**Hand-over after the visit: robot pair for returns sorting**

The customer runs its own halls for returned goods, and its own fitters keep the machines going. It wants 150 units a year. Each is a pair of six-axis collaborative robot arms with parallel grippers on one bed plate, with a camera mast between them. They take small goods from a table and drop them into crates on either side. Controllers and host computer stand in separate cabinets.

What they need:
- Each arm: 6 kg at the tool face, gripper counted in, at 900 mm from the shoulder's axis. At that reach the tool should manage 2 m/s and return to a spot within ±0.1 mm.
- Goods up to 70 mm wide and 0.5 kg.
- People reach in while it runs. An arm must notice a light contact, obey a two-channel stop, and not sag when power fails.
- The stand offers a strip of 1,000 × 240 mm; cables may leave at the back. The whole unit stays under 75 kg.
- They supply three stereo cameras (100 × 25 × 23 mm, two M3 threads 45 mm apart, USB-C at one end, or at the back on the mast's): one at each gripper, one looking down from at least 600 mm above the stand. Nothing on the mast may stand higher than 800 mm. The mast must come off by hand for cleaning and go back without aiming the camera again.
- Tool face to ISO 9409-1-50-4-M6, as they own other tools.
- 48 V supply, about 430 W on average for the pair. Halls run from 0 to 45 °C, with dust and spilt drinks: IP54 for the arms. The grippers may be open.
- Repairs on site with hand tools, from a small stock of spares. A failed drive must not cost them an arm's structure.

Price: they compare us with two single arms plus integration. We need a works cost near 25,000 euros a unit, without controllers.

**Design reasoning**

## What an outstretched arm asks

The worst case is the arm held level. At J2, the shoulder, 6 kg × 9.81 × 0.9 m gives 53 N m. The links and their drives add an estimated 88, so J2 must hold 141 N m. At J3, the elbow, the payload gives 6 × 9.81 × 0.489 = 29 N m and the links some 31: 60 in all. At the wrist I take the load at the fingertips, 350 mm from the wrist centre: 21 N m, before the wrist's own weight.

At 900 mm, 2 m/s means 127°/s at J1 or J2.

## Where the links lie

The reach divides into 411 mm of upper arm, 368 of forearm and 121 from wrist centre to tool face. The upper arm lies 156 mm beside J1's axis, and the elbow brings the forearm back to 6 mm from it. Each joint then needs a housing on one side only, where a fork would need two.

| Choice | Taken | Set aside, and why |
|---|---|---|
| Wrist | Three axes through one point; the forearm bows round it | Straight forearm with offset axes: easier to cast, but turning the tool then shifts the wrist centre |
| J2's drive | Size 32 gear, 120:1 | J1's size 25 gives 140 N m against 141 |
| Sensing contact | Torque sensor in each joint | Motor current: at 78% efficiency, 141 / 0.78 − 141 = 40 N m is lost in the drive, or 44 N at the tool |
| Links | Sand castings | Die casting: tools too dear for 300 arms a year. Milling from solid: too much cutting for hollow links |
| Jaws | Servo, pinion, two racks | Air cylinder: an air line past six joints |

## Four drives for six axes

Six tailored drives would be lighter, but cost and the spares shelf both want fewer kinds. J4 to J6 share one. J2 takes J1's output bearing, rotor shaft, brake and encoders, with a larger gear and a longer motor.

| Axis | Held, N m | Motor × ratio × 0.78 | Controller's peak | Brake at the joint |
|---|---|---|---|---|
| J1 | no weight | 1.8 × 100 → 140 | 160 | 250 |
| J2 | 141 | 2 × 120 → 187 | 220 | 300 |
| J3 | 60 | 0.8 × 100 → 62 | 95 | 120 |
| J4 to J6 | 21 from the load | 0.45 × 100 → 35 | 50 | 60 |

All use a hollow strain-wave gear and a crossed roller bearing. The bearing carries tilt, so the torque sensor sees little but torque. A centre tube turns with the output, guards the wires and carries an encoder ring to the drive board. That ring reads 19 bits: 2π × 900 / 524,288 = 0.011 mm at the tool face. A second ring reads the motor.

J2's toothed ring is 110 mm across in a 122 mm barrel. It cannot pass the output bearing's 96 mm seat, so it sits between a bearing housing and a drive housing. Eight M5 × 60 screws clamp the stack to a ledge in the upper arm: 8 × 9 kN × 0.15 × 50 mm = 540 N m. But 9 kN on a head's 33 mm² is 270 MPa, too much for as-cast A356: the heads need steel pads shaped to the ledge, as the barrel's wall leaves no room for washers over 10 mm. The model lacks these pads.

## Seams that a fitter can open

Each output flange fits closely in the neighbouring link's collar. Radial countersunk M4 screws draw the collar tight: 20, 16 or 12 by size. At J2 an estimated 33 kN × 0.15 × 48 mm = 238 N m holds by friction, which is why its peak stops at 220. That is 8% on an estimate, and a warm collar outgrows its steel flange: the grip has to be worked out hot, and the seam needs a dowel, which isn't in the model yet. A stretched rubber band covers the screws and seals the seam.

With its seam open and its plugs pulled, a drive comes out of its link as a tested unit after eight screws. J2's screws are reached from under its cap. A dowel restores its angle in the link; until the seam has one too, the joint's zero must be set again.

## Castings and the rest

The upper arm's waist is 84 mm across with a 7 mm wall. At J2's peak it sees 220,000 N mm / 30,100 mm³ = 7 MPa; in a 300 N m brake stop, threefold at a hole, 30 against a yield of some 85. So A356 can be used as cast, without paying for heat treatment.

| Pieces | Material | Process, and what it asks |
|---|---|---|
| Base, housings, upper arm, forearm | A356 | Sand cast with cores, then bored; most walls 5 to 10 mm, openings that hold the core |
| Drive and bearing housings, end shields, encoder hubs, J5 barrel, tool end | 6061-T6 | Turned; seats concentric |
| Output flanges, clamp rings, race nuts, sensors, rotor shafts | 42CrMo4 | Turned; sensors milled, shafts ground |
| Centre tubes | 304 | Turned, ground, hard chromed for the seal's lip |
| Caps, hatch | PC-ABS | Injection moulded; 2.5 and 2.2 mm walls, drafted screw wells |
| Seam bands; keypad | NBR; silicone | Moulded |
| Bed plate, gripper plate, rail bed, sliders, jaws | 6061-T6 | Milled |
| Gripper case, mast gussets | 6063-T6 | Extruded; constant section |
| Mast | 6063-T6 | Sawn from stock slotted profile |
| Fingers, camera holders, cable stay | PA12 | Powder printed; no tools |
| Racks; pinion | Brass; C45 | Milled; hobbed |
| Pinion shaft, clamp spindle | C45 | Turned |
| Mast sole; clamp yoke | S235 | Laser cut; milled |
| Cover gaskets | Foam | Cut from sheet |

Gears, bearings, motors, brakes, encoders, seals, rails and the gripper servo are bought.

## A grip that stays centred

One pinion of 12 mm pitch radius drives two opposed racks, so the jaws meet on the tool's axis and the racks' side forces cancel. The servo's lasting 0.8 N m gives 0.8 / 0.012 / 2 = 33 N a jaw; stall gives 171. That is more than the 140 N which ISO/TS 15066 allows on a caught hand, so the gripper's board caps the servo's current at its lasting torque. Each jaw rides on two carriages 35 mm apart, which take the fingers' moment as a pair of forces. The gripper comes off its plate with two bolts.

The gripper servo has no brake. After a stop only its gear's drag holds the jaws, which suits light goods, but a 0.5 kg piece could drop on a hand: here the design misses its need. Before release the pinion needs a brake that keeps the full 33 N a jaw without power, and that anyone can release by hand to free caught fingers. The model doesn't have it, as the servo fills the pinion's axis on one side and the closed jaws pass over it on the other. The brake's place, its hand release and its wiring have to be worked out; its weight comes off the payload, and the gripper may grow longer.

## A mast that goes back where it was

Two dowels, one in a slot, set the mast's sole. A hand spindle presses on its toe with some 950 N. The yoke that carries the spindle stands 1 mm clear of the sole's edge: its screws have 0.5 mm of play, and with no gap the sole could bind. A push of 50 N at the camera makes about 33 N m. The weakest direction is slantwise, over the line from the toe's corner to the plate's: 950 N × 36 mm = 34 N m. Little but the mast's weight is left in reserve, and a harder push there opens a hair's gap under the sole. The mast can't tip out, as the spindle's thread doesn't give: at 100 N it bears 66 N m / 36 mm = 1,830 N, which is little for M8.

## Wires

Power and bus run from board to board through the centre tubes, loose enough to twist. The power trunk thins from four wires a pole to two after J3, with fuses at each step. The wrist cameras' cables run outside, tied to every link so that each loop crosses one axis. A worn one is changed without opening a joint.

## Building it

Each drive is built, shimmed, run in and calibrated on the bench, then slid into its link. The mast goes on the bed plate first. Each arm then grows from the base outward: thread the wires, close the screw ring, fit the band. Caps follow, then the gripper's plate with its camera, the gripper and the outer cables.

## Check against the brief

| Target | Verdict |
|---|---|
| 6 kg at 900 mm | J2 met at the tool face by the mass estimate; J3 to be tested, as 62 N m against an estimated 60 leaves little; if it runs hot, J3 needs a stronger drive |
| 2 m/s | Met: 150°/s gives 2.36 m/s |
| ±0.1 mm | To be tested |
| Goods 70 mm, 0.5 kg | Met under power: 80 mm opening; 2 × 33 N × 0.3 = 20 N of friction against 5 N of weight. Missed after a stop, when a 0.5 kg piece could drop |
| Light contact; two-channel stop; no sag | To be tested; every brake exceeds its held load. Still to be worked out: the speed that ISO/TS 15066 allows near people, and what feeds the motors until the brakes close when power fails |
| Strip 1,000 × 240 mm | Met: 880 × 210 |
| Under 75 kg | Met by estimate: 65.9 kg |
| Mast camera above 600 mm, top under 800 | Met: about 670 and 713. The camera looks 30° below level; its view of the table has to be worked out |
| Mast off by hand, aim kept | Comes off by hand; aim to be tested |
| Customer's cameras, tool face, 48 V | Met but for the face's fits: M3 holes 45 mm apart; four M6 on 50 mm; 48 V motors and brakes. The fits, 31.5 H7 and 63 h8, have to be added to the model |
| 430 W average, 0 to 45 °C, IP54 | To be tested |
| Hand-tool repair, few spares | Met: four drive kinds, each removable from its link; resetting the zero stays open |
| 25,000 euros | Not costed, which has to be done before release; served by shared joint parts, as-cast links and printed small parts |

Limits, and what stays open:
- A full 6 kg centred at the fingertips would ask J3 for about 73 N m, above its lasting 62. At full stretch the controller therefore allows no more than 4 kg there, gripper counted in: 4 × 9.81 × 0.718 + 31 = 59 N m, which J3's test must bear out.
- A hard brake stop can reach 250 N m at J1 and 300 at J2, beyond the seam's friction; the screws then work in shear, and the zero may shift. This stays open until the seam has its dowel.
- J2's last few percent of speed need field weakening.
- The camera cables bend tighter than such cables like, and will wear near whole turns. Their loops or the joints' limits must change before release.
- In this cell the controller limits J2 to ±85° and J5 to ±125°, because of the bed plate and the gripper.

design.py (build123d, millimetres) builds the pieces and their assembly, and ends with product, the parts list, where each made piece names the folder of its shop programs. Its other words: bodies: what moves as one, the first standing still; joins: how the copies of a body hold; joints: a tree, each at 0 in the pose drawn; stops: copies that meet at the end of a range; couples: gears, screws, belts and cables; order: each copy with the way it comes from, and how far; show: about six seconds of the product at work; stands: false if it is held, hung or bolted down; mounted: what a wall, door or bench holds; yearly: how many are made in a year; spec: the ratings, loads, sizes and flows of such a product; drives: what moves each axis; tools: tool points with their payload; harnesses: wires and cables with their ends, holds and runs, cut to length; tolerances: datums, sizes and fits that matter, by piece. Part 1 of 4:

FILE: design.py
"""Two six-axis collaborative arms (6 kg, 900 mm) with parallel grippers, and a camera mast, on one bed plate."""
import math
from collections import defaultdict
from dataclasses import dataclass, replace
from functools import cache

from build123d import *


# ---- Axes. With the arm upright, y points to the side on which the upper arm lies.
SHOULDER_HEIGHT, UPPER_ARM, FOREARM, WRIST, SIDE_OFFSET = 135, 411, 368, 121, 6
J2_NOSE, J3_NOSE, J5_NOSE = 76, 74, 62  # from the J1, J4 and J6 axis to the next joint's nose
BASE_SPACING = 670
POSE = {"left": (111, -6.5, -79.5, 0, -91, -3), "right": (-114, -3, 90, -5, 94.5, 184)}
TRAVEL = (360, 360, 150, 360, 360, 360)  # of the bare arm
CELL_LIMITS = (360, 85, 150, 360, 125, 360)  # the controller's safe limits in this cell, where the bed plate stops J2 and the gripper stops J5
SPEED = (150, 150, 180, 225, 225, 225)

# ---- Screws
PITCH = {2: 0.4, 2.5: 0.45, 3: 0.5, 4: 0.7, 5: 0.8, 6: 1, 8: 1.25}
CLEAR = {2: 2.4, 2.5: 2.9, 3: 3.4, 4: 4.5, 5: 5.5, 6: 6.6, 8: 9}
CAP_HEAD = {2: 3.8, 2.5: 4.5, 3: 5.5, 4: 7, 5: 8.5, 6: 10, 8: 13}
HEX_KEY = {2: 1.5, 2.5: 2, 3: 2.5, 4: 3, 5: 4, 6: 5, 8: 6}
SUNK_HEAD = 2.24  # ISO 10642, in diameters
LEAD_IN = 0.4
SLIP, GROUND_SLIP = 0.04, 0.02  # play of pilots and bonded seats, turned and ground
SEAM_PLAY = 0.01  # of a spigot in its collar, so close that the ring of screws draws the collar tight and friction carries the load
DOWEL_LENGTH, DOWEL_DEPTH, DOWEL_PLAY = 8, 4.5, 1

# ---- Joints. z runs from the housing's nose toward its cap, y toward its stub
SKIRT_Z, COLLAR_Z, SEAM_Z, RING_SCREW_Z = -13, -12, -1, -6.5
SENSOR_Z, WEB_Z, BOSS_Z, BOSS_THICK = -9, -4, 2, 3
RACE_Z, RACE_WIDTH, RACE_SECTION, NUT_THICK, NUT_WALL, NUT_PITCH = 4, 8, 8, 6, 4.5, 0.75
CLAMP_THICK, SEAT_Z, SEAT_THICK = 7, 15, 10
CLAMP_GAP = 0.2  # so that the clamp ring bears on the bearing, which may be 0.12 under its width
ORING_Z, BOSS_RING_Z, ORING_CORD, ORING_DEPTH, ORING_WIDTH, BOSS_GAP = 20, -0.5, 1.5, 1.15, 2.2, 0.2
CAM_THICK, SHAFT_FLANGE, SEAL_WIDTH, LIP = 6, 4, 4, 1.5
TRACK_CONE, TUBE_CONE = (1, 2.5), (0.4, 0.9)  # lead-ins for the seals' lips: rise, length
END_TURNS, SHIELD_SPIGOT, SPRING_ROOM, LEAD_SLOT = 4.5, 3.5, 1, 11
BRAKE_THICK, BRAKE_FLANGE, POST_HEIGHT, POST_CIRCLE, POST_ANGLES = 13, 3, 11, 56, (90, 225, 315)
SHIELD_ANGLES, DISC_Z, DISC_THICK, SHAFT_FLAT = (22.5, 112.5, 202.5, 292.5), 8.6, 2, 0.6
HUB_Z, SHAFT_END, TUBE_BALL_Z, MOTOR_RING_Z = -1.8, 1.2, 2.2, 4.8  # over the brake's back
MOTOR_RING, OUTPUT_RING, MOTOR_TRACK, OUTPUT_TRACK = (37, 44, 5), (34.5, 3), 40.7, 27  # the encoders' rings, and the circles that their heads stand on
# Each joint's shims are chosen, in steps of 0.1, from the measured height of its output ring over the brake's back, so that the head's gap holds within 0.1
SHIM, READ_HEAD, READ_GAP, RING_LIP, BRAKE_PILOT = (3, 6, 0.5), 1, 0.4, 0.6, 1.3
BOARD_HEIGHT = SHIM[2] + POST_HEIGHT
OUTPUT_RING_Z = BOARD_HEIGHT - READ_HEAD - READ_GAP - OUTPUT_RING[1]
NUT_NOTCH, NUT_SCREW_ANGLES, KEEPER_ANGLES, MOUNT_DOWEL_ANGLE = (5, 1.2), (45, 225), (90, 270), 12
BOARD_THICK, BOARD_NOTCH, SENSOR_BOARD, SENSOR_BOARD_CIRCLE, SPACER, FOIL = 1.6, 27, 42, 25, (4, 2), 0.2
GROMMET_HOLE, GROMMET_BORE, GROMMET_LIP = 16, 13.5, 0.8
SLIT, WINDOW_CORNER = 2.4, 2.1
HEAT_PAD, HEAT_PAD_THICK, HEAT_PAD_ARC = (46, 65), 12.5, 74
TUBE_Z, TUBE_SECTION, TUBE_SEAL_WIDTH, TUBE_BALL_WIDTH, SPLINE_HOLES = -6, 3, 3, 4, 16
COLLAR_WALL, RING_SCREW, RING_SCREW_SUNK, BAND_STRETCH, BAND_PRELOAD = 6.5, (4, 10), 0.5, 0.02, 0.25
# J2's circular spline is nearly as wide as its casting's bore. It lies between a bearing housing and the drive housing, which is screwed to a ledge from the cap's side
SPLINE_SKIRT, BORE_PLAY, SNOUT, GEAR_GAP, FLEX_BEARING_WIDTH = 4, 0.2, 44, 1, 12
LEDGE_BORE, LEDGE_RIM, LEDGE_GRIP, LEDGE_SCREW, LEDGE_DOWEL_ANGLE, SPLINE_THREAD = 90.5, 2, 8, 60, 292.5, 12
SPOT_FACE, SPOT_FACE_CIRCLES = 10, (74, 99.6)  # under the ledge's screws, run in from its bore


@dataclass(frozen=True)
class Drive:
    """One size of drive board, and where its plugs stand."""
    name: str
    outside: float
    pairs: int  # of contacts and wires in the trunk, 5 A each
    through: tuple  # the trunk through this joint's centre tube
    onward: tuple  # the trunk through the housing's stub
    outlet: tuple  # fused, for the thinner trunk beyond
    through_bus: tuple = (-5, 13.7)
    onward_bus: tuple = (5, 13.7)
    motor: tuple = (0, -26.7)
    brake: tuple = (-25.5, 10)
    sensor: tuple = (13, 11)


ARM_DRIVE = Drive("Arm drive board", 78, 4, through=(12, 26.5), onward=(-12, 26.5), outlet=(26.5, 15.5))
WRIST_DRIVE = Drive("Wrist drive board", 66, 2, through=(9, 23.5), onward=(-9, 23.5), outlet=(24, 15))


@dataclass(frozen=True)
class Joint:
    """One size of joint; diameters unless the name says otherwise."""
    size: str
    gear: int  # strain-wave size
    rated: int  # N m: the motor's, through the gear at 78%
    peak: int  # N m: the controller's limit
    nose: float
    flange: float
    mount_circle: float
    mount_screw: int
    pilot: float
    race: float  # bore of the crossed roller bearing
    spigot: float
    band: float
    ring_screws: int
    rim_circle: float
    rim_bore: float
    rim_screw: int
    spoke: float  # width of a measuring spoke
    beam: float  # and of a solid one
    sleeve_bore: float
    cup: float
    gear_length: float
    boss: float
    boss_circle: float
    boss_screw: int
    spline: float
    spline_circle: float
    spline_width: float
    spline_screw: tuple
    spline_screws: int
    cam: float  # bore of the wave generator's flexible bearing; screw heads and the shaft's flange stay inside it
    cam_circle: float
    cam_screw: float
    tube: float
    tube_bore: float
    tube_seal: float  # its outside
    shaft: float
    ball_bearing: tuple  # name, outside, width
    seal: tuple  # bore, outside
    stator: float
    air_gap: float
    stack: float
    brake: float
    amps: float  # in the motor, at rated torque
    drive: Drive
    ratio: int = 100
    boss_z: float = BOSS_Z
    seat_z: float = SEAT_Z  # where it bears on its casting
    dish: float = 0  # of the wave generator's plug, which the shaft's seal and front bearing reach into
    nest: float = 0  # of the stator's end turns in the end shield
    kin: "Joint" = None  # the size whose pieces it takes where it has none of its own

    collar = property(lambda j: j.spigot + 2 * COLLAR_WALL)
    sensor = property(lambda j: j.spigot - 12)
    race_outside = property(lambda j: j.race + 2 * RACE_SECTION)
    race_shoulder = property(lambda j: j.race + 11)
    can = property(lambda j: j.stator + 14)
    shield_circle = property(lambda j: j.stator + 7)
    cam_flange = property(lambda j: j.cam_circle + 2 * j.cam_screw)
    tube_seat = property(lambda j: j.tube + 2 * TUBE_SECTION)  # outside of the centre tube's bearing
    cam_pilot = property(lambda j: j.tube_seal + 2 * LIP)
    brake_pilot = property(lambda j: j.ball_bearing[1] - 5)
    hub_neck = property(lambda j: max(j.shaft, j.tube_seat) + 4)
    lead_radius = property(lambda j: min(j.stator / 2 - 4, 32))
    disc = property(lambda j: min(2 * j.lead_radius - 9, POST_CIRCLE - 5))
    boss_screw_length = property(lambda j: max(2 * j.boss_screw, 12))
    on_ledge = property(lambda j: j.seat_z > SEAT_Z)
    gear_z = property(lambda j: j.boss_z + j.gear_length)
    cam_z = property(lambda j: j.gear_z - j.dish)
    seal_z = property(lambda j: j.cam_z + SHAFT_FLANGE + 1)
    ball_z = property(lambda j: j.seal_z + SEAL_WIDTH + LIP)
    motor_z = property(lambda j: j.ball_z + j.ball_bearing[2])
    stack_z = property(lambda j: j.motor_z + 1 + END_TURNS)
    shield_z = property(lambda j: j.stack_z + j.stack + END_TURNS + 1 - j.nest + SHIELD_SPIGOT)
    rear_ball_z = property(lambda j: j.shield_z - SHIELD_SPIGOT)
    spring_z = property(lambda j: j.rear_ball_z + j.ball_bearing[2])
    brake_z = property(lambda j: j.spring_z + SPRING_ROOM + LIP)
    encoder_z = property(lambda j: j.brake_z + BRAKE_THICK)
    tube_end = property(lambda j: j.encoder_z + OUTPUT_RING_Z + OUTPUT_RING[1] - RING_LIP)
    board_z = property(lambda j: j.encoder_z + BOARD_HEIGHT)


LARGE = Joint("L", gear=25, rated=140, peak=160, nose=119, flange=114.5, mount_circle=105, mount_screw=4, pilot=97, race=80, spigot=96, band=115, ring_screws=20,
              rim_circle=75, rim_bore=66, rim_screw=4, spoke=12, beam=6, sleeve_bore=69, cup=64, gear_length=34, boss=40, boss_circle=30, boss_screw=6,
              spline=85, spline_circle=75, spline_width=10, spline_screw=(4, 16), spline_screws=16, cam=45.2, cam_circle=36, cam_screw=3,
              tube=18, tube_bore=15, tube_seal=24, shaft=25, ball_bearing=("6805", 37, 7), seal=(30, 37), stator=76, air_gap=48, stack=23, brake=74, amps=9, drive=ARM_DRIVE)
MEDIUM = Joint("M", gear=20, rated=62, peak=95, nose=104, flange=99.5, mount_circle=90, mount_screw=4, pilot=80, race=60, spigot=82, band=100, ring_screws=16,
               rim_circle=63, rim_bore=55, rim_screw=3, spoke=9, beam=5, sleeve_bore=54, cup=51.5, gear_length=29, boss=33, boss_circle=24, boss_screw=5,
               spline=70, spline_circle=62, spline_width=7.5, spline_screw=(3, 12), spline_screws=16, cam=35.6, cam_circle=29.5, cam_screw=2.5,
               tube=15, tube_bore=13, tube_seal=21, shaft=20, ball_bearing=("6804", 32, 7), seal=(24, 32), stator=60, air_gap=38, stack=16, brake=66, amps=6, drive=ARM_DRIVE)
SMALL = Joint("S", gear=17, rated=35, peak=50, nose=87, flange=82, mount_circle=74, mount_screw=3, pilot=68, race=50, spigot=68, band=84, ring_screws=12,
              rim_circle=49.5, rim_bore=43, rim_screw=3, spoke=7.5, beam=4, sleeve_bore=45.5, cup=44, gear_length=26.5, boss=28, boss_circle=21, boss_screw=4,
              spline=60, spline_circle=54, spline_width=6.5, spline_screw=(3, 12), spline_screws=8, cam=30.3, cam_circle=24.5, cam_screw=2.5,
              tube=12, tube_bore=10, tube_seal=16, shaft=17, ball_bearing=("6803", 26, 5), seal=(21, 29), stator=50, air_gap=31, stack=14, brake=62, amps=4, drive=WRIST_DRIVE)
# J2 bears the whole arm's weight: a larger gear and a longer motor, on the large joint's bearings, shaft and brake
EXTRA = replace(LARGE, size="XL", kin=LARGE, gear=32, ratio=120, rated=187, peak=220, pilot=113.5, seat_z=85, cup=82, gear_length=42, boss=52, boss_z=17, boss_circle=40, boss_screw=8,
                spline=110, spline_circle=100, spline_width=14, spline_screw=(5, 40), spline_screws=8, cam=58.9, dish=13.5, stack=26, nest=3, amps=10)
JOINTS = (LARGE, EXTRA, MEDIUM, SMALL, SMALL, SMALL)

# ---- The nets of each plug, in the order of its pins
BUS_NETS, SENSOR_NETS, KEY_NETS = ("STO1", "CANH", "CANL", "STO2"), ("+3V3", "TORQUE", "TEMP", "GND"), ("+3V3", "KEYS", "GND")
GAUGE_NETS = ("+3V3", "BRIDGE_N", "BRIDGE_P", "GND")
GRIPPER_NETS, SERVO_NETS = ("+24V_A", "GND", "OUT1", "OUT2", "IN1"), ("GND", "+12V", "RS485_A", "RS485_B")
TOOL_NETS = [(f"IN{k}", f"OUT{k}", f"OUT{k + 1}", f"OUT{k + 2}", f"+24V_{socket}", f"IN{k + 2}", f"IN{k + 1}", "GND") for socket, k in (("A", 1), ("B", 4))]

# ---- Housings and caps
CAST_WALL, CAP_WALL = 5, 2.5
CAP_SCREW_ANGLES, CAP_SCREW_INSET, CAP_SEAT_DEPTH, CAP_SEAT = (30, 150, 270), 7, 4, 10
CAP_POST, CAP_WELL, CAP_FLOOR, MOULD_DRAFT = 9.4, 6.2, 2.2, 0.75
NOSE_BLEND, STUB_BLEND, RETAINER_Z = 55, 1.8, 11
TIE_MOUNT = (6, 10, 3)


@dataclass(frozen=True)
class Housing:
    """A barrel round one joint, cut off on a slant for its cap, with a stub to one side."""
    joint: Joint
    barrel: float
    stub_z: float
    rim_z: float
    slant: float
    stub: float
    stub_end: float  # of the painted stub, from the barrel's axis
    takes: Joint = None  # the joint whose output sits in the stub's collar; with none, the stub runs on as the upper arm
    wall: float = 6


SHOULDER = Housing(LARGE, 122, 80, 124, 19, LARGE.band, J2_NOSE + COLLAR_Z, takes=LARGE)
J2_HOUSING = Housing(EXTRA, 122, 80, 124, 19, 117, 64)
J3_HOUSING = Housing(MEDIUM, 111, 76, 124, 19, 107, 59)
ELBOW = Housing(SMALL, 111, 85, 133, 19, MEDIUM.band, J3_NOSE + COLLAR_Z, takes=MEDIUM, wall=8)
WRIST_HOUSING = Housing(SMALL, 96, 73, 110, 17, SMALL.band, J5_NOSE + COLLAR_Z, takes=SMALL)
# Sections above the rim: rise, diameter, shift toward the stub, slant
SHOULDER_CAP = ((16, 114, 1, 20), (34, 94, 3, 22), (48, 73, 4, 24))
J2_CAP = ((14, 113, -1.5, 19), (28, 96, -5, 20), (41, 76, -9, 20))
ELBOW_CAP = ((14, 103, -1.5, 19), (29, 86, -5, 20), (42, 66, -9, 20))
WRIST_CAP = ((22, 89, -0.5, 12), (43, 73, -2, 5), (58, 55, -3, 0))
CAP_EDGE = 5
GATE_NOTCH = (10, 0.7, 1)  # in the rim's outer edge, so that the gate stands clear of the gasket: width, depth, height
GASKET_THICK, GASKET_GAP, GASKET_WIDTH, GASKET_GROOVE, KEYPAD_SQUEEZE = 1, 0.68, 2, 3, 0.6
KEY, KEY_CIRCLE, KEYPAD, KEYPAD_THICK, KEY_BOARD, KEY_SCREW_CIRCLE, SWITCH_HEIGHT, KEY_GAP = 8, 24, 41, 5, 42, 29, 2.5, 0.3

# ---- Upper arm: one casting with the J2 and J3 housings
WAIST, FLARES = 84, (100, 72)  # the waist swells to each housing's stub in one arc of this length
WAIST_WALL = 7
LINK_LENGTH = UPPER_ARM - J2_HOUSING.stub_end - J3_HOUSING.stub_end
FLARE_SCREW_Z, FLARE_SCREW_SUNK = 12, 1.6

# ---- Forearm: sections from the hollow side of the bow (y, z) to its back (y, z), and their width; z from the J3 axis
BARREL_END, BARREL = 133, 97
BARREL_SPIGOT, BARREL_SPIGOT_LENGTH, BARREL_CIRCLE = 86, 2, 76
FOREARM_ROWS = ((-43, 97, 43, 97, 86), (-41, 119, 48, 111, 85), (-25, 150, 62, 126, 81), (10, 182, 87, 146, 74), (56, 214, 123, 179, 69),
                (100, 250, 163, 222, 69), (127, 283, 195, 272, 74), (137, 303, 210, 322, 82), (138.5, 313, 210, 367, 89), (137.5, 317, 193, 400, 94),
                (135.5, 319, 164, 414, 96), (BARREL_END, FOREARM - BARREL / 2, BARREL_END, FOREARM + BARREL / 2, BARREL))
HATCH, HATCH_BORE, HATCH_CIRCLE, HATCH_Y, HATCH_Z, HATCH_WALL = 50, 31, 39, 200, 338, 2.2
HATCH_FLAT = 0.5  # on its edge, so that the gate stands clear of the recess

# ---- Base
BASE_HEIGHT = SHOULDER_HEIGHT - SHOULDER.stub_z
BASE_NECK, BASE_FOOT, BASE_FOOT_THICK, BASE_CIRCLE = 119, 188, 14, 166
SOCKET_Z, SOCKET_Y, SOCKET_BOSS, SOCKET_THREAD, SOCKET_HEIGHT = 28.5, 74, 29, 20, 22
FOOT_RING, FOOT_GROOVE = (120, 2), (3, 1.5)
EARTH_AT = (0, -50, 16)

# ---- Tool end, in the coordinates of J6; the face is ISO 9409-1-50-4-M6
TOOL_FACE_Z = WRIST_HOUSING.stub_z - WRIST
TOOL_BODY, TOOL_BORE, TOOL_BOSS, TOOL_BOSS_HEIGHT = 70, 60, 63, 6.5
TOOL_CIRCLE, TOOL_RECESS, TOOL_RECESS_DEPTH, TOOL_PIN = 50, 31.5, 6.2, 6
TOOL_LEDGE_Z, TOOL_LEDGE_BORE, TOOL_PLATE_Z, TOOL_SCREW_Z = -18, 46, -33, -37
TOOL_BOARD, TOOL_BOARD_BORE, TOOL_BOARD_CIRCLE = 58, 22, 51
TOOL_SOCKET_Z, TOOL_SOCKET_SEAT, TOOL_SOCKET_ANGLES = -27, 34, (70, 110)

# ---- Gripper: z from the tool face, y along the jaws, which are drawn open
PLATE_SIZE, BODY_SIZE, BODY_CORNER = (70, 122, 10), (68, 112), 4
CASE_WALL, CASE_SCREWS, CASE_SOCKET_Z = 4, (56, 96), 46
BED_Z, BED_FLOOR, BED_END, BED_POCKET, BED_CORNER = 68, 6, 98.5, (64, 106), 3.2
RAIL_X, RAIL_SIZE, RAIL_HOLES = 19.5, (9, 104, 6.5), range(-40, 41, 20)  # MGN9
CARRIAGE_SIZE, CARRIAGE_HOLES, CARRIAGE_SPAN = (20, 29, 10), (15, 10), 35  # two MGN9C a jaw, which take the finger's moment as a pair of forces
SERVO_SIZE, SERVO_Y, SERVO_HOLES, SERVO_CLEAR = (28.5, 46.5, 34), -12, (22, 40), 2.7  # Dynamixel XM430
HORN, HORN_BOSS, HORN_CIRCLE = (20.5, 2), (8, 2), 16  # its horn HN12
PINION_BORE, PINION_FLAT, PINION_NECK, HORN_FLANGE = 8, 0.5, 11.5, (20, 2.5)
GRIPPER_BOARD, GRIPPER_BOARD_Y, GRIPPER_BOARD_HOLES = (56, 28), 27.5, 49
MODULE, PINION_TEETH, PINION_HUB, BACKLASH = 1, 24, 16, 0.08
RACK_ENDS, RACK_THICK, RACK_BACK = (-4.7, 51.8), 5, 25
STROKE, SLIDER_WIDTH, SLIDER_THICK, FOOT_Y = 40, 22.6, 9, 55
JAW_SCREWS, JAW_SCREWS_AT, JAW_STEP = (9, 15), (22, 67), 1.5
JAW_Z, JAW_WIDTH, JAW_DEPTH, JAW_FLANGE = 100, 39, 26, 11
FINGER_ROOT, FINGER_HEEL, FINGER_TIP, FINGER_TIP_THICK, FINGER_SKIN, FINGER_MESH, FINGER_RIB = 116, (36, 148), 229, 4, 2.8, 7, 1.5
TONGUE_Y, TONGUE_THICK, TONGUE_PLAY, FINGER_SCREWS = (48, 72), 8, 0.2, ((57, 122), (66, 132))
CAMERA_SIZE, CAMERA_HOLES, CAMERA_AT, CAMERA_TILT = (100, 25, 23), 45, (75, 7), 20
BRACKET_THICK, BRACKET_WIDTH, BRACKET_SCREWS = 5, 84, (52, 68)
STAY_WIDTH, STAY_THICK, STAY_END, STAY_POST = 10, 6, (65, 35), (5, 22)
RAIL_Z = BED_Z + BED_FLOOR
SLIDER_Z = RAIL_Z + CARRIAGE_SIZE[2]
RACK_Z = SLIDER_Z + SLIDER_THICK
CARRIAGE_Y = (BED_POCKET[1] - CARRIAGE_SIZE[1]) / 2
CARRIAGES = (CARRIAGE_Y, CARRIAGE_Y - CARRIAGE_SPAN)
PITCH_RADIUS = MODULE * PINION_TEETH / 2
PINION_Z, TEETH_Z, SET_SCREW_Z = RACK_Z - 7, RACK_Z + 0.5, RACK_Z - 3

# ---- Mast and bed plate
MAST, MAST_LENGTH, MAST_X, MAST_CORE, MAST_VOID = 40, 608, 20, 6.8, 5
MAST_SLOT = ((4.1, 0), (4.1, 4.3), (10, 4.3), (10, 7), (4.8, 12.2))  # slot 8: half width, depth
HEAD_SIZE, HEAD_WALL, HEAD_FLOOR, HEAD_TILT, HEAD_CAMERA_AT = (112, 56, 80), 3, 6, 30, (0, 0, 52)
HEAD_TONGUE = (3.8, 8, 10)
GUSSET_SIZE, GUSSET_WALL, GUSSET_FLOOR, GUSSET_WEB = (45, 38, 60), 6, 7, 5
GUSSET_HOLES, GUSSET_FOOT_HOLE, GUSSET_SLOT = (18, 43), 26, 16
SOLE_THICK, TOE_WIDTH, TOE_REACH, SOLE_DOWEL_X = 10, 22, 80, 68
SPINDLE_X, YOKE_SIZE, YOKE_WINDOW, YOKE_EDGE = 39, (32, 72, 45), (32, 27), 3  # x from the mast's axis; the yoke stands 1 clear of the sole's edge
YOKE_SCREWS, YOKE_SCREW_SUNK = 50, 13
SPINDLE, SPINDLE_LENGTH, SPINDLE_THREAD, SPINDLE_POINT, SPINDLE_HUB, SPINDLE_STEM = 8, 113, 50, (6, 5), (12, 14), 6
TOMMY_BAR, TOMMY_Z = (5, 32), 85
BED_PLATE, BED_EDGE = (880, 210, 15), 0.5
CLIP_AT, CLIP_BORE, CLIP_THICK, CLIP_REACH = (200, 30), 4.5, 1, 9


# ======== Features that many pieces share
@dataclass(frozen=True)
class Holes:
    """Like holes. Each place has its origin at the mouth and z out of the piece; a tapped hole has its thread's depth."""
    places: list
    d: float
    depth: float
    tapped: bool = False
    blind: bool = False
    reamed: bool = False
    counterbore: tuple = None
    countersink: float = 0
    fine: float = 0

    pitch = property(lambda h: h.fine or PITCH[h.d])
    drill = property(lambda h: round(h.d - h.pitch, 2) if h.tapped else round(h.d - 0.2, 1) if h.reamed else h.d)
    drill_depth = property(lambda h: h.depth + (3 * h.pitch if h.tapped else 0.6) * h.blind)


def tan(degrees):
    return math.tan(math.radians(degrees))


def polar(radius, degrees):
    return radius * math.cos(math.radians(degrees)), radius * math.sin(math.radians(degrees))


def spaced(count):
    """Even angles that straddle the x and y axes."""
    return [360 / count * (k + 0.5) for k in range(count)]


FLIP = Rot(180, 0, 0)


def on_circle(circle, angles, z, down=False):
    return [Pos(*polar(circle / 2, a), z) * (FLIP if down else Pos()) for a in angles]


def on_grid(size, z, down=False, centre=(0, 0)):
    return [Pos(centre[0] + x * size[0] / 2, centre[1] + y * size[1] / 2, z) * (FLIP if down else Pos()) for x, y in ((1, 1), (-1, 1), (-1, -1), (1, -1))]


def radial(radius, angles, z):
    return [Rot(0, 0, a) * Pos(radius, 0, z) * Rot(0, 90, 0) for a in angles]


def dowel_holes(places, d, through=0):
    return Holes(places, d, through or DOWEL_DEPTH, reamed=True, blind=not through)


def slot_frame(place):
    return Pos(place.position) * Rot(0, 0, math.degrees(math.atan2(place.position.Y, place.position.X)))


def dowel_slot(place, d, depth):
    """For a dowel that only clocks: it points at the piece's axis. A negative depth runs downward."""
    with BuildPart() as slot:
        with BuildSketch(Plane(slot_frame(place))):
            SlotCenterToCenter(DOWEL_PLAY, d)
        extrude(amount=depth)
    return slot.part


def chamfered(outline):
    """An outline's corners; a third number is a chamfer of that size."""
    points = []
    for before, corner, after in zip([outline[-1], *outline], outline, [*outline[1:], outline[0]]):
        if len(corner) == 2:
            points.append(tuple(corner))
            continue
        for other in (before, after):
            share = corner[2] / math.dist(corner[:2], other[:2])
            points.append(tuple(c + share * (o - c) for c, o in zip(corner[:2], other[:2])))
    return points


def section(outline, plane=Plane.XZ):
    """The sketch of an outline; for a turned piece, of (radius, z) corners."""
    with BuildSketch(plane) as sketch:
        with BuildLine():
            Polyline(*chamfered(outline), close=True)
        make_face()
    return sketch.sketch


def ring(bore, outside, z0, z1):
    return [(bore / 2, z0), (outside / 2, z0), (outside / 2, z1), (bore / 2, z1)]


def drill(*groups):
    """Cuts holes in the part that is being built."""
    for holes in groups:
        r, mouth = holes.d / 2, 0.6
        if holes.counterbore:
            outline = [(holes.counterbore[0] / 2, mouth), (holes.counterbore[0] / 2, -holes.counterbore[1]), (r, -holes.counterbore[1])]
        elif holes.countersink:
            outline = [(holes.countersink / 2, mouth), (holes.countersink / 2, 0), (r, r - holes.countersink / 2)]
        else:
            outline = [(r, mouth)]
        outline.append((r, -holes.depth))
        if holes.blind:
            outline += [(holes.drill / 2, -holes.depth), (holes.drill / 2, -holes.drill_depth), (0, -holes.drill_depth - 0.3 * holes.drill)]
        else:
            outline.append((0, -holes.depth))
        cutter = revolve(section([(0, mouth), *outline]), Axis.Z, mode=Mode.PRIVATE)
        with Locations(*holes.places):
            add(cutter, mode=Mode.SUBTRACT)


def make_turned(outline, *holes):
    with BuildPart() as piece:
        revolve(section(outline), Axis.Z)
        drill(*holes)
    return piece.part


# ======== The skin
def slanted(z, slant, shift=0):
    return Plane((0, shift, z), x_dir=(1, 0, 0), z_dir=(0, -tan(slant), 1))


def gasket_seat(h, stock=0):
    return slanted(h.rim_z + stock - GASKET_GAP * math.hypot(1, tan(h.slant)), h.slant)


def stub_plane(h):
    """Half sections of the stub lie here: radius, then distance from the barrel's axis."""
    return Plane.XY.offset(h.stub_z)


def stub_axis(h):
    return Axis((0, 0, h.stub_z), (0, 1, 0))


def barrel_section(h, wall=0, start=0):
    """The barrel swells from its nose in one arc."""
    r, top = h.barrel / 2 - wall, h.rim_z + h.barrel / 2
    with BuildSketch(Plane.XZ) as sketch:
        with BuildLine():
            Polyline((h.joint.nose / 2 - wall, 0), (0, 0), (0, top), (r, top), (r, NOSE_BLEND))
            TangentArc((r, NOSE_BLEND), (h.joint.nose / 2 - wall, 0), tangent=(0, -1))
        make_face()
        if start:
            Rectangle(2 * h.barrel, 2 * start, mode=Mode.SUBTRACT)
    return sketch.sketch.rotate(Axis.Z, -90)


@cache
def housing_skin(h, stock=0):
    with BuildPart() as skin:
        revolve(barrel_section(h), Axis.Z)
        revolve(section(ring(0, h.stub, 0, h.stub_end), stub_plane(h)), stub_axis(h))
        fillet(skin.edges().filter_by(GeomType.BSPLINE), STUB_BLEND)
        split(bisect_by=gasket_seat(h, stock), keep=Keep.BOTTOM)
    return skin.part


@cache
def cap_skin(h, rows, wall=0):
    """The cap's outside, or with a wall the room under it."""
    rows = [(0, h.barrel, 0, h.slant), *rows]
    with BuildPart() as skin:
        for k, (rise, d, shift, slant) in enumerate(rows):
            below, above = rows[max(k - 1, 0)], rows[min(k + 1, len(rows) - 1)]
            lean = (below[1] - above[1]) / 2 / (above[0] - below[0])
            sunk = wall / math.cos(math.radians(slant)) if k == len(rows) - 1 else 0
            r = d / 2 - wall * math.hypot(1, lean) + sunk * lean
            with BuildSketch(slanted(h.rim_z + rise - sunk, slant, shift)):
                Ellipse(r, r / math.cos(math.radians(max(slant, 1))))
        loft()
        fillet(skin.faces().filter_by(GeomType.PLANE).sort_by(Axis.Z)[-1].edges(), CAP_EDGE - wall)
    return skin.part


@cache
def forearm_skin(wall=0):
    with BuildPart() as skin:
        for y0, z0, y1, z1, width in FOREARM_ROWS:
            across = Vector(0, y1 - y0, z1 - z0)
            with BuildSketch(Plane((0, (y0 + y1) / 2, (z0 + z1) / 2), x_dir=-across, z_dir=Vector(1, 0, 0).cross(across))):
                Ellipse(across.length / 2 - wall, min(width, across.length) / 2 - wall)
        loft()
    return skin.part


def link_section(wall=0):
    """Half section of the upper arm between its two stubs: radius, then distance from the lower one."""
    low, waist, high = (d / 2 - wall for d in (J2_HOUSING.stub, WAIST, J3_HOUSING.stub))
    with BuildSketch(Plane.XZ) as sketch:
        with BuildLine():
            Polyline((low, 0), (0, 0), (0, LINK_LENGTH), (high, LINK_LENGTH))
            straight = Line((waist, FLARES[0]), (waist, LINK_LENGTH - FLARES[1]))
            TangentArc(straight @ 0, (low, 0), tangent=(0, -1))
            TangentArc(straight @ 1, (high, LINK_LENGTH), tangent=(0, 1))
        make_face()
    return sketch.sketch


def barrel_outside():
    """Half section of the J5 barrel's outside."""
    length = BARREL_END - J5_NOSE - 0.3
    with BuildSketch(Plane.XZ) as sketch:
        with BuildLine():
            Polyline((SMALL.nose / 2, 0), (0, 0), (0, length), (BARREL / 2, length))
            TangentArc((BARREL / 2, length), (SMALL.nose / 2, 0), tangent=(0, -1))
        make_face()
    return sketch.sketch


def base_outside():
    top = BASE_HEIGHT + COLLAR_Z
    with BuildSketch(Plane.XZ) as sketch:
        with BuildLine():
            Polyline((0, 0), (BASE_FOOT / 2, 0), (BASE_FOOT / 2 - 0.5, BASE_FOOT_THICK), (BASE_NECK / 2 + 3, BASE_FOOT_THICK), (BASE_NECK / 2, top), (0, top), close=True)
        make_face()
        step = sketch.vertices().group_by(Axis.Y)[1].sort_by(Axis.X)
        fillet(step[0], 10)
        fillet(sketch.vertices().group_by(Axis.Y)[1].sort_by(Axis.X)[-1], 3)
    return sketch.sketch


def link_frames(side):
    q = POSE[side]
    frames = [Pos(BASE_SPACING / 2 * (1 if side == "right" else -1), 0, BED_PLATE[2])]
    for move in (Pos(0, 0, SHOULDER_HEIGHT) * Rot(0, 0, q[0]), Rot(0, q[1], 0), Pos(0, SIDE_OFFSET, UPPER_ARM) * Rot(0, q[2], 0),
                 Rot(0, 0, q[3]), Pos(0, 0, FOREARM) * Rot(0, q[4], 0), Rot(0, 0, q[5])):
        frames.append(frames[-1] * move)
    return frames


def nose(origin, toward_stub, toward_cap):
    return Plane(origin, x_dir=Vector(toward_stub).cross(Vector(toward_cap)), z_dir=toward_cap).location


UP, DOWN, ASIDE = (0, 0, 1), (0, 0, -1), (0, 1, 0)
# Each joint's nose: the link that houses it and its place there, then the link on its output and its place there
NOSES = ((1, nose((0, 0, -SHOULDER.stub_z), ASIDE, UP), 0, nose((0, 0, BASE_HEIGHT), ASIDE, UP)),
         (2, nose((0, J2_NOSE, 0), UP, ASIDE), 1, nose((0, J2_NOSE, 0), UP, ASIDE)),
         (2, nose((0, SIDE_OFFSET + J3_NOSE, UPPER_ARM), DOWN, ASIDE), 3, nose((0, J3_NOSE, 0), DOWN, ASIDE)),
         (3, nose((0, 0, ELBOW.stub_z), ASIDE, DOWN), 4, nose((0, 0, ELBOW.stub_z), ASIDE, DOWN)),
         (4, nose((0, J5_NOSE, FOREARM), DOWN, ASIDE), 5, nose((0, J5_NOSE, 0), DOWN, ASIDE)),
         (5, nose((0, 0, WRIST_HOUSING.stub_z), ASIDE, DOWN), 6, nose((0, 0, WRIST_HOUSING.stub_z), ASIDE, DOWN)))


def motor_room(j):
    """A drive housing's bore, from its rear end to the shaft's seal."""
    ball = j.ball_bearing[1] / 2
    return [(j.stator / 2, j.shield_z, LEAD_IN), (j.stator / 2, j.stack_z), (j.stator / 2 - LIP, j.stack_z), (j.stator / 2 - LIP, j.motor_z),
            (ball, j.motor_z, LEAD_IN), (ball, j.ball_z), (ball - LIP, j.ball_z), (ball - LIP, j.ball_z - LIP), (j.seal[1] / 2, j.ball_z - LIP), (j.seal[1] / 2, j.seal_z, LEAD_IN)]


def o_ring_groove(j, land):
    floor, front, back = (j.pilot - SLIP) / 2 - ORING_DEPTH, ORING_Z - ORING_WIDTH / 2, ORING_Z + ORING_WIDTH / 2
    return [(land, front), (floor, front), (floor, back), (land, back)]


def shield_threads(j):
    return Holes(on_circle(j.shield_circle, SHIELD_ANGLES, j.shield_z), 3, 8, tapped=True, blind=True)


def drive_housing_outline(j):
    pilot, race_end = (j.pilot - SLIP) / 2, RACE_Z + RACE_WIDTH
    return [(j.race_outside / 2, CLAMP_THICK, LEAD_IN), (j.flange / 2, CLAMP_THICK, LEAD_IN), (j.flange / 2, SEAT_Z, LEAD_IN), (pilot, SEAT_Z), *o_ring_groove(j, pilot),
            (pilot, j.gear_z + 2, 1), (j.can / 2, j.gear_z + 2), (j.can / 2, j.shield_z, LEAD_IN), *motor_room(j), (j.cup / 2 + 1, j.seal_z), (j.cup / 2 + 1, j.gear_z),
            (j.spline / 2, j.gear_z), (j.spline / 2, j.gear_z - 4), (j.race_shoulder / 2, j.gear_z - 5), (j.race_shoulder / 2, race_end), (j.race_outside / 2, race_end)]


def drive_housing_holes(j):
    screw, length = j.spline_screw
    return [Holes(on_circle(j.mount_circle, spaced(8), CLAMP_THICK, True), CLEAR[j.mount_screw], SEAT_Z - CLAMP_THICK),
            Holes(on_circle(j.mount_circle, KEEPER_ANGLES, CLAMP_THICK, True), 3, SEAT_Z - CLAMP_THICK, tapped=True),
            Holes(on_circle(j.spline_circle, spaced(SPLINE_HOLES)[::SPLINE_HOLES // j.spline_screws], j.gear_z, True), screw, length - j.spline_width + 1.2, tapped=True, blind=True),
            shield_threads(j)]


def drive_housing_slot(j):
    return Pos(*polar(j.mount_circle / 2, MOUNT_DOWEL_ANGLE), CLAMP_THICK), j.mount_screw, SEAT_Z - CLAMP_THICK + 0.3


def make_drive_housing(j):
    with BuildPart() as housing:
        add(make_turned(drive_housing_outline(j), *drive_housing_holes(j)))
        add(dowel_slot(*drive_housing_slot(j)), mode=Mode.SUBTRACT)
    return housing.part


def spline_places(j, z, from_ledge):
    """Half of J2's spline holes take the joint's own screws. The others, clear of the cap's bosses, take those from the ledge."""
    return on_circle(j.spline_circle, [angle for k, angle in enumerate(spaced(SPLINE_HOLES)) if (k % 4 in (0, 3)) == from_ledge], z)


def rear_housing_outline(j):
    """J2's drive housing, which ends at the circular spline."""
    outside, spigot, pilot, step = (j.pilot - BORE_PLAY) / 2, (j.spline - SLIP) / 2, (LEDGE_BORE - SLIP) / 2, j.gear_z + SPLINE_SKIRT + 0.5
    return [(SNOUT / 2, j.seal_z, LEAD_IN), (SNOUT / 2, j.gear_z), (spigot, j.gear_z, LEAD_IN), (spigot, step), (outside, step, LEAD_IN), (outside, j.seat_z, 1),
            (pilot, j.seat_z), (pilot, j.shield_z, 1), *motor_room(j)]


def rear_housing_holes(j):
    (screw, length), flange = j.spline_screw, j.seat_z - j.gear_z
    grip = length - j.spline_width - SPLINE_THREAD
    return [Holes(spline_places(j, j.seat_z, False), CLEAR[screw], flange, counterbore=(CAP_HEAD[screw] + 0.4, flange - grip)),
            Holes(spline_places(j, j.seat_z, True), CLEAR[screw], flange), shield_threads(j)]


def rear_housing_slot(j):
    return Pos(*polar(j.spline_circle / 2, LEDGE_DOWEL_ANGLE), j.seat_z), j.mount_screw, -DOWEL_DEPTH


def make_rear_housing(j):
    with BuildPart() as housing:
        add(make_turned(rear_housing_outline(j), *rear_housing_holes(j)))
        revolve(section(ring(SNOUT, j.cup + 2 * GEAR_GAP, j.gear_z, j.gear_z + GEAR_GAP)), Axis.Z, mode=Mode.SUBTRACT)  # clears the cup and the wave generator
        add(dowel_slot(*rear_housing_slot(j)), mode=Mode.SUBTRACT)
    return housing.part


def bearing_housing_outline(j):
    """Its skirt centres the circular spline and the drive housing. Flange sealant on the spline's two faces keeps the grease in."""
    outside, race_end, seat, end = (j.pilot - BORE_PLAY) / 2, RACE_Z + RACE_WIDTH, j.gear_z - j.spline_width, j.gear_z + SPLINE_SKIRT
    return [(j.race_outside / 2, CLAMP_THICK, LEAD_IN), (outside, CLAMP_THICK, LEAD_IN), *o_ring_groove(j, outside), (outside, end, LEAD_IN), (j.spline / 2, end, LEAD_IN),
            (j.spline / 2, seat), (j.race_shoulder / 2, seat, LEAD_IN), (j.race_shoulder / 2, race_end), (j.race_outside / 2, race_end)]


def bearing_housing_holes(j):
    return [Holes(on_circle(j.mount_circle, spaced(8), CLAMP_THICK, True), j.mount_screw, 10.2, tapped=True, blind=True),
            Holes(on_circle(j.mount_circle, KEEPER_ANGLES, CLAMP_THICK, True), 3, 7, tapped=True, blind=True),
            Holes(on_circle(j.spline_circle, spaced(SPLINE_HOLES), j.gear_z - j.spline_width), j.spline_screw[0], SPLINE_THREAD + 1.5, tapped=True, blind=True)]


def make_bearing_housing(j):
    return make_turned(bearing_housing_outline(j), *bearing_housing_holes(j))


def clamp_ring_outline(j):
    return [(j.race_shoulder / 2, 0, LEAD_IN), (j.flange / 2, 0, LEAD_IN), (j.flange / 2, CLAMP_THICK - CLAMP_GAP, LEAD_IN),
            (j.race_outside / 2, CLAMP_THICK - CLAMP_GAP, LEAD_IN), (j.race_outside / 2, RACE_Z), (j.race_shoulder / 2, RACE_Z)]


def clamp_ring_holes(j):
    return [Holes(on_circle(j.mount_circle, angles, 0, True), CLEAR[d], CLAMP_THICK, counterbore=(CAP_HEAD[d] + 0.4, d))
            for angles, d in ((spaced(8), j.mount_screw), (KEEPER_ANGLES, 3))]


def make_clamp_ring(j):
    return make_turned(clamp_ring_outline(j), *clamp_ring_holes(j))


def output_flange_outline(j):
    """An O-ring in its web closes the gear's grease room on the torque sensor's boss."""
    spigot, seat, race_end = (j.spigot - SEAM_PLAY) / 2, j.race / 2, RACE_Z + RACE_WIDTH
    web, floor, groove = j.boss / 2 + BOSS_GAP, j.boss / 2 + ORING_DEPTH, (BOSS_RING_Z + ORING_WIDTH / 2, BOSS_RING_Z - ORING_WIDTH / 2)
    return [(j.sensor / 2, SKIRT_Z, LEAD_IN), (spigot, SKIRT_Z, 0.8), (spigot, SEAM_Z, LEAD_IN), (seat + 5, SEAM_Z), (seat + 5, RACE_Z - 0.6), (seat + 3, RACE_Z - 0.6),
            (seat + 3, RACE_Z), (seat, RACE_Z), (seat, race_end - 1.7), (seat - 0.6, race_end - 1.7), (seat - 0.6, race_end + 0.3), (seat, race_end + 0.3),
            (seat, race_end + NUT_THICK, 0.5), (j.sleeve_bore / 2, race_end + NUT_THICK), (j.sleeve_bore / 2, RACE_Z - 1),
            (web, RACE_Z - 1), (web, groove[0]), (floor, groove[0]), (floor, groove[1]), (web, groove[1]),
            (web, WEB_Z + 0.5), (j.rim_bore / 2 + 1.2, WEB_Z + 0.5), (j.rim_bore / 2 + 1.2, WEB_Z), (j.sensor / 2, WEB_Z)]


def output_flange_holes(j):
    return [Holes(on_circle(j.rim_circle, spaced(8), WEB_Z, True), j.rim_screw, rim_screw_length(j) + SENSOR_Z - WEB_Z + 1.1, tapped=True, blind=True),
            dowel_holes(on_circle(j.rim_circle, spaced(4), WEB_Z, True), j.rim_screw),
            Holes(radial(j.spigot / 2, spaced(j.ring_screws), RING_SCREW_Z), RING_SCREW[0], (j.spigot - j.sensor) / 2 + 0.2, tapped=True)]


def rim_screw_length(j):
    return 2 * j.rim_screw + 2


def make_output_flange(j):
    return make_turned(output_flange_outline(j), *output_flange_holes(j))


def race_nut_outline(j):
    r, z = j.race / 2, RACE_Z + RACE_WIDTH
    return [(r, z), (r + 3, z), (r + 3, z + 0.5), (r + NUT_WALL, z + 0.5), (r + NUT_WALL, z + NUT_THICK, LEAD_IN), (r, z + NUT_THICK)]


def race_nut_holes(j):
    """Two set screws lock the nut on its thread; the housing's bore is too near for them to come out."""
    return Holes(radial(j.race / 2 + NUT_WALL, NUT_SCREW_ANGLES, RACE_Z + RACE_WIDTH + 3.2), 3, NUT_WALL + 0.2, tapped=True)


def make_race_nut(j):
    with BuildPart() as nut:
        revolve(section(race_nut_outline(j)), Axis.Z)
        with BuildSketch(Plane.XY.offset(RACE_Z + RACE_WIDTH + NUT_THICK)):  # four notches for the spanner
            with PolarLocations(j.race / 2, 4):
                Rectangle(10, NUT_NOTCH[0])
        extrude(amount=-NUT_NOTCH[1], mode=Mode.SUBTRACT)
        drill(race_nut_holes(j))
    return nut.part


def torque_sensor_outline(j):
    rim = (j.sensor - SLIP) / 2
    return [(j.tube / 2 - 0.7, SENSOR_Z, LEAD_IN), (rim, SENSOR_Z, LEAD_IN), (rim, WEB_Z, LEAD_IN),
            (j.boss / 2, WEB_Z), (j.boss / 2, j.boss_z, 0.7), (j.tube / 2, j.boss_z, LEAD_IN), (j.tube / 2, TUBE_Z), (j.tube / 2 - 0.7, TUBE_Z)]


def torque_sensor_windows(j):
    """Leaves four slit spokes for the gauges, and four solid ones that keep them elastic up to the gear's momentary torque."""
    # Solid spokes take the place of overload stops, which need a wire-cut hairline gap
    with BuildSketch() as windows:
        Circle(j.rim_bore / 2)
        for turn in (0, 90):
            Rectangle(j.sensor, j.spoke, rotation=turn, mode=Mode.SUBTRACT)
            Rectangle(j.sensor, j.beam, rotation=turn + 45, mode=Mode.SUBTRACT)
        Circle(j.boss / 2 + 0.5, mode=Mode.SUBTRACT)
        fillet(windows.vertices(), WINDOW_CORNER)
        with PolarLocations((j.rim_bore + j.boss + 1) / 4, 4):
            SlotOverall((j.rim_bore - j.boss) / 2 - 1.5, SLIT)
    return windows.sketch


def boss_threads(j):
    """They run through a short hub, and are blind in a long one."""
    if j.boss_z > BOSS_Z:
        return Holes(on_circle(j.boss_circle, spaced(8), j.boss_z), j.boss_screw, j.boss_screw_length - BOSS_THICK + 2, tapped=True, blind=True)
    return Holes(on_circle(j.boss_circle, spaced(8), SENSOR_Z, True), j.boss_screw, BOSS_Z - SENSOR_Z, tapped=True)


def torque_sensor_holes(j):
    return [Holes(on_circle(j.rim_circle, spaced(8), SENSOR_Z, True), CLEAR[j.rim_screw], WEB_Z - SENSOR_Z), boss_threads(j),
            Holes(on_circle(SENSOR_BOARD_CIRCLE, (45, 225), SENSOR_Z, True), 2, 3.4, tapped=True, blind=True),
            dowel_holes(on_circle(j.rim_circle, spaced(4), SENSOR_Z, True), j.rim_screw, WEB_Z - SENSOR_Z)]


def make_torque_sensor(j):
    with BuildPart() as sensor:
        revolve(section(torque_sensor_outline(j)), Axis.Z)
        extrude(torque_sensor_windows(j), SENSOR_Z, mode=Mode.SUBTRACT)
        drill(*torque_sensor_holes(j))
    return sensor.part

def centre_tube_outline(j, stock=0):
    """Ground to one size for its seat in the torque sensor, the lip seal, its bearing and the encoder ring, which seats on its end.
    The wall is too thin to harden, so the lip runs on hard chrome of 900 HV."""
    bore, r, (rise, length) = j.tube_bore / 2, (j.tube - GROUND_SLIP) / 2, TUBE_CONE
    return [(bore, TUBE_Z, 0.2), (r + stock, TUBE_Z, 0.3 + stock), (r + stock, j.tube_end - length * (1 + stock / rise)), (r - rise, j.tube_end), (bore, j.tube_end, 0.1)]


def make_centre_tube(j):
    return make_turned(centre_tube_outline(j))


def rotor_shaft_seats(j):
    """What is ground, as diameter, from and to: the seal's track, the front bearing's seat, and the slimmer rest that this bearing slides over."""
    return [(j.seal[0], j.cam_z + SHAFT_FLANGE, j.ball_z), (j.shaft, j.ball_z, j.motor_z - 0.5), (j.shaft - GROUND_SLIP, j.motor_z - 0.5, j.encoder_z + SHAFT_END)]


def rotor_shaft_outline(j, stock=0):
    bore, pilot, front, (rise, length) = j.tube / 2 + 0.5, (j.cam_pilot - GROUND_SLIP) / 2, j.cam_z - TUBE_SEAL_WIDTH, TRACK_CONE
    track, _, *seats, (r, end) = [(d / 2 + stock, z) for d, *ends in rotor_shaft_seats(j) for z in ends]
    lead_in = [(track[0], j.ball_z - length * (1 + stock / rise)), (j.seal[0] / 2 - rise, j.ball_z)]
    return [(bore, j.cam_z), (j.tube_seal / 2, j.cam_z), (j.tube_seal / 2, front, LEAD_IN), (pilot, front, LEAD_IN), (pilot, j.cam_z), (j.cam_flange / 2, j.cam_z, 0.3),
            (j.cam_flange / 2, j.cam_z + SHAFT_FLANGE, 0.3), track, *lead_in, *seats, (r, end, LEAD_IN + stock), (bore, end)]


def rotor_shaft_holes(j):
    return [Holes(on_circle(j.cam_circle, spaced(4), j.cam_z, True), j.cam_screw, SHAFT_FLANGE, tapped=True)]


def flats_z(j):
    return j.brake_z + DISC_Z - 1


def make_rotor_shaft(j):
    with BuildPart() as shaft:
        revolve(section(rotor_shaft_outline(j)), Axis.Z)
        drill(*rotor_shaft_holes(j))
        with BuildSketch(Plane.XY.offset(flats_z(j))):  # two flats drive the brake disc
            with GridLocations(j.shaft, 0, 2, 1):
                Rectangle(2 * SHAFT_FLAT, j.shaft)
        extrude(amount=BRAKE_THICK, mode=Mode.SUBTRACT)
    return shaft.part


def encoder_hub_outline(j):
    """Sits on the rotor shaft's end, and carries the motor's encoder ring and the centre tube's bearing."""
    bore, rib, ball, top = j.shaft / 2, j.tube / 2 + 1.6, j.tube_seat / 2, TUBE_BALL_Z + TUBE_BALL_WIDTH
    pilot, rim = (MOTOR_RING[0] - GROUND_SLIP) / 2, MOTOR_RING[1] / 2 - 1
    corners = [(bore, HUB_Z, 0.3), (j.hub_neck / 2, HUB_Z, 0.3), (j.hub_neck / 2, SHAFT_END), (rim, SHAFT_END), (rim, MOTOR_RING_Z), (pilot, MOTOR_RING_Z), (pilot, top, 0.3),
               (ball, top, 0.3), (ball, TUBE_BALL_Z), (rib, TUBE_BALL_Z), (rib, SHAFT_END), (bore, SHAFT_END)]
    return [(r, j.encoder_z + z, *edge) for r, z, *edge in corners]


def make_encoder_hub(j):
    return make_turned(encoder_hub_outline(j))


def lead_slot(j):
    """The motor's and the brake's leads lie in this slot."""
    with BuildSketch() as slot:
        with Locations((3 - j.lead_radius - 15, 0)):
            RectangleRounded(30, LEAD_SLOT, 2.5)
    return slot.sketch


def end_shield_outline(j):
    ball, spigot = j.ball_bearing[1] / 2, (j.stator - SLIP) / 2
    return [(ball, j.rear_ball_z, LEAD_IN), (spigot, j.rear_ball_z, 0.3), (spigot, j.shield_z), (j.can / 2, j.shield_z, LEAD_IN), (j.can / 2, j.brake_z, LEAD_IN),
            (j.brake_pilot / 2, j.brake_z, 0.3), (j.brake_pilot / 2, j.brake_z - LIP), (ball, j.brake_z - LIP)]


def end_shield_holes(j):
    return [Holes(on_circle(j.shield_circle, SHIELD_ANGLES, j.brake_z), CLEAR[3], j.brake_z - j.shield_z)]


def end_turn_room(j):
    return j.air_gap + 1, j.stator - 2 * LIP


def make_end_shield(j):
    with BuildPart() as shield:
        revolve(section(end_shield_outline(j)), Axis.Z)
        if j.nest:
            revolve(section(ring(*end_turn_room(j), j.rear_ball_z, j.rear_ball_z + j.nest)), Axis.Z, mode=Mode.SUBTRACT)
        extrude(lead_slot(j), j.brake_z, mode=Mode.SUBTRACT)
        drill(*end_shield_holes(j))
    return shield.part


def seam_band_outline(j):
    """The band covers the ring of screws. Its greased lip, drawn free, seals on the next housing's nose."""
    bore, r = round(j.collar / 2 * (1 - BAND_STRETCH), 1), j.band / 2
    return [(r, COLLAR_Z), (r, SEAM_Z - 1), (r + 1.4, -0.4), (r + 0.7, BAND_PRELOAD), (r - 0.4, SEAM_Z), (bore, SEAM_Z), (bore, COLLAR_Z)]


def make_seam_band(j):
    return make_turned(seam_band_outline(j))


def make_board(outside, bore, circle, angles, screw, notch=None):
    """A notch for leads comes in from the edge: the radius at which it ends, and its width."""
    with BuildPart() as board:
        with BuildSketch():
            Circle(outside / 2)
            if bore:
                Circle(bore / 2, mode=Mode.SUBTRACT)
            if notch:
                with Locations((-notch[0] - outside / 2, 0)):
                    SlotOverall(outside, notch[1], mode=Mode.SUBTRACT)
            with Locations(*[polar(circle / 2, a) for a in angles]):
                Circle((screw + 0.2) / 2, mode=Mode.SUBTRACT)
        extrude(amount=BOARD_THICK)
    return board.part


def make_drive_board(drive):
    return make_board(drive.outside, GROMMET_HOLE, POST_CIRCLE, POST_ANGLES, 2.5, (BOARD_NOTCH, LEAD_SLOT - 1))


def make_sensor_board():
    return make_board(SENSOR_BOARD, GROMMET_HOLE, SENSOR_BOARD_CIRCLE, (135, 315), 2, (SENSOR_BOARD / 2 - 4, 6))


# ======== The joint: bought parts
def make_race(j, inner):
    """One ring of the crossed roller bearing; the rollers are drawn as the inner ring's ridge."""
    middle, z = (j.race + RACE_SECTION) / 2 + (-0.03 if inner else 0.03), RACE_Z + RACE_WIDTH / 2
    seat = (j.race if inner else j.race_outside) / 2
    return make_turned([(seat, RACE_Z, 0.5), (middle, RACE_Z), (middle, z - 2), (middle + 2, z), (middle, z + 2), (middle, RACE_Z + RACE_WIDTH), (seat, RACE_Z + RACE_WIDTH, 0.5)])


def make_ball_ring(bore, outside, width, inner):
    between = bore + 0.32 * (outside - bore)
    seat, track = (bore / 2, between / 2) if inner else (outside / 2, between / 2 + 0.06)
    return make_turned([(seat, 0, 0.3), (track - 0.6, 0), (track, 0.6), (track, width - 0.6), (track - 0.6, width), (seat, width, 0.3)])


def make_flexspline(j):
    # Its boss is bored for the centre tube, and the smallest has other screws than the catalogue's
    back, wall = j.boss_z + BOSS_THICK, 0.6
    return make_turned([(j.tube / 2, j.boss_z), (j.boss / 2, j.boss_z), (j.boss / 2, back - wall), (j.cup / 2, back - wall, 0.5), (j.cup / 2, j.gear_z),
                        (j.cup / 2 - wall, j.gear_z), (j.cup / 2 - wall, back), (j.tube / 2, back)],
                       Holes(on_circle(j.boss_circle, spaced(8), back), CLEAR[j.boss_screw], BOSS_THICK))


def make_circular_spline(j):
    front = j.gear_z - j.spline_width
    return make_turned([(j.cup / 2 + 0.1, front), (j.spline / 2, front), (j.spline / 2, j.gear_z, LEAD_IN), (j.cup / 2 + 0.1, j.gear_z)],
                       Holes(on_circle(j.spline_circle, spaced(SPLINE_HOLES), j.gear_z), CLEAR[j.spline_screw[0]], j.spline_width))


def make_wave_generator(j):
    """The cam in its flexible bearing, whose balls and cage lie sunk between the two rings."""
    # The cam is drawn round, at its mean size
    plug, outside, pot = j.cam_z - CAM_THICK, j.cup / 2 - 0.7, SNOUT / 2 + LIP
    front = j.gear_z - FLEX_BEARING_WIDTH if j.dish else plug
    before, behind = ([(j.cam / 2, plug, 1), (j.cam / 2, front)], [(pot, j.gear_z), (pot, j.cam_z)]) if j.dish else ([], [])
    balls = lambda z, sunk: [(j.cam / 2 + 0.8, z), (j.cam / 2 + 0.8, z + sunk), (outside - 0.8, z + sunk), (outside - 0.8, z)]
    return make_turned([(j.cam_pilot / 2, plug), *before, *balls(front, 0.5), (outside, front), (outside, j.gear_z), *balls(j.gear_z, -0.5)[::-1], *behind, (j.cam_pilot / 2, j.cam_z, LEAD_IN)],
                       Holes(on_circle(j.cam_circle, spaced(4), j.cam_z), CLEAR[j.cam_screw], CAM_THICK))


def make_stator(j):
    bore, iron, z0, z1 = j.air_gap / 2 + 0.25, (j.stator - SLIP) / 2, j.stack_z, j.stack_z + j.stack
    turns = lambda z, way: [(bore + 1, z), (bore + 1, z + way * END_TURNS, 1), (iron - 2, z + way * END_TURNS, 1), (iron - 2, z)]
    return make_turned([(bore, z0), *turns(z0, -1), (iron, z0, LEAD_IN), (iron, z1), *turns(z1, 1)[::-1], (bore, z1)])


def make_rotor(j):
    bore, hub, magnets = (j.shaft + GROUND_SLIP) / 2, j.shaft / 2 + 1.4, j.air_gap / 2 - 0.25
    return make_turned([(bore, j.motor_z), (hub, j.motor_z), (hub, j.stack_z), (magnets, j.stack_z), (magnets, j.stack_z + j.stack),
                        (hub, j.stack_z + j.stack), (hub, j.rear_ball_z), (bore, j.rear_ball_z)])


def brake_posts(j):
    return Holes(on_circle(POST_CIRCLE, POST_ANGLES, j.encoder_z), 2.5, 6, tapped=True)


def make_brake(j):
    """Its pilot in the end shield centres it, and with it the drive board's read heads."""
    bore, back, room, z = j.shaft / 2 + 1, j.hub_neck / 2 + 0.5, j.disc / 2 + 0.5, j.brake_z + DISC_Z
    with BuildPart() as brake:
        revolve(section(ring(2 * bore, j.brake_pilot - SLIP, j.brake_z - BRAKE_PILOT, j.brake_z)), Axis.Z)
        revolve(section([(bore, j.brake_z), (j.can / 2, j.brake_z), (j.can / 2, j.brake_z + BRAKE_FLANGE), (j.brake / 2, j.brake_z + BRAKE_FLANGE), (j.brake / 2, j.encoder_z),
                         (back, j.encoder_z), (back, z + DISC_THICK + 0.1), (room, z + DISC_THICK + 0.1), (room, z - 0.1), (bore, z - 0.1)]), Axis.Z)
        extrude(lead_slot(j), j.encoder_z, mode=Mode.SUBTRACT)
        drill(brake_posts(j), Holes(on_circle(j.shield_circle, SHIELD_ANGLES, j.encoder_z), CLEAR[3], BRAKE_THICK, counterbore=(7.5, BRAKE_THICK - BRAKE_FLANGE)))
    return brake.part


def make_brake_disc(j):
    with BuildPart() as disc:
        revolve(section(ring(0, j.disc, j.brake_z + DISC_Z, j.brake_z + DISC_Z + DISC_THICK)), Axis.Z)
        with BuildSketch():
            Circle((j.shaft + SLIP) / 2)
            Rectangle(j.shaft - 2 * SHAFT_FLAT + 0.15, 2 * j.shaft, mode=Mode.INTERSECT)
        extrude(amount=j.board_z, mode=Mode.SUBTRACT)
    return disc.part


def make_motor_encoder_ring():
    return make_turned(ring(*MOTOR_RING[:2], 0, MOTOR_RING[2]))


def make_output_encoder_ring(j):
    """The lip of its steel hub seats on the centre tube's end."""
    seat, bore, (outside, high) = j.tube / 2, j.tube_bore / 2, OUTPUT_RING
    return make_turned([(seat, 0, 0.2), (outside / 2, 0), (outside / 2, high), (bore, high, 0.3), (bore, high - RING_LIP), (seat, high - RING_LIP)])


def make_lip_seal(shaft, seat, width):
    """Its open side, on z = 0, faces the grease."""
    bore, outside, wall = shaft / 2, seat / 2, (seat - shaft) / 6
    return make_turned([(bore, 0.5), (bore + 0.8 * wall, 0.5), (bore + 1.2 * wall, width - 1.2), (outside - wall, width - 1.2), (outside - wall, 0), (outside, 0),
                        (outside, width, LEAD_IN), (bore + 0.8, width), (bore, 1.6)])


def make_wave_spring(j):
    return make_turned(ring(j.ball_bearing[1] - 4.6, j.ball_bearing[1] - 0.8, j.spring_z, j.spring_z + SPRING_ROOM))


def make_o_ring(bore, cord=ORING_CORD):
    with BuildPart() as o_ring:
        Torus((bore + cord) / 2, cord / 2)
    return o_ring.part


def o_ring_bore(j):
    return j.pilot - 2.5
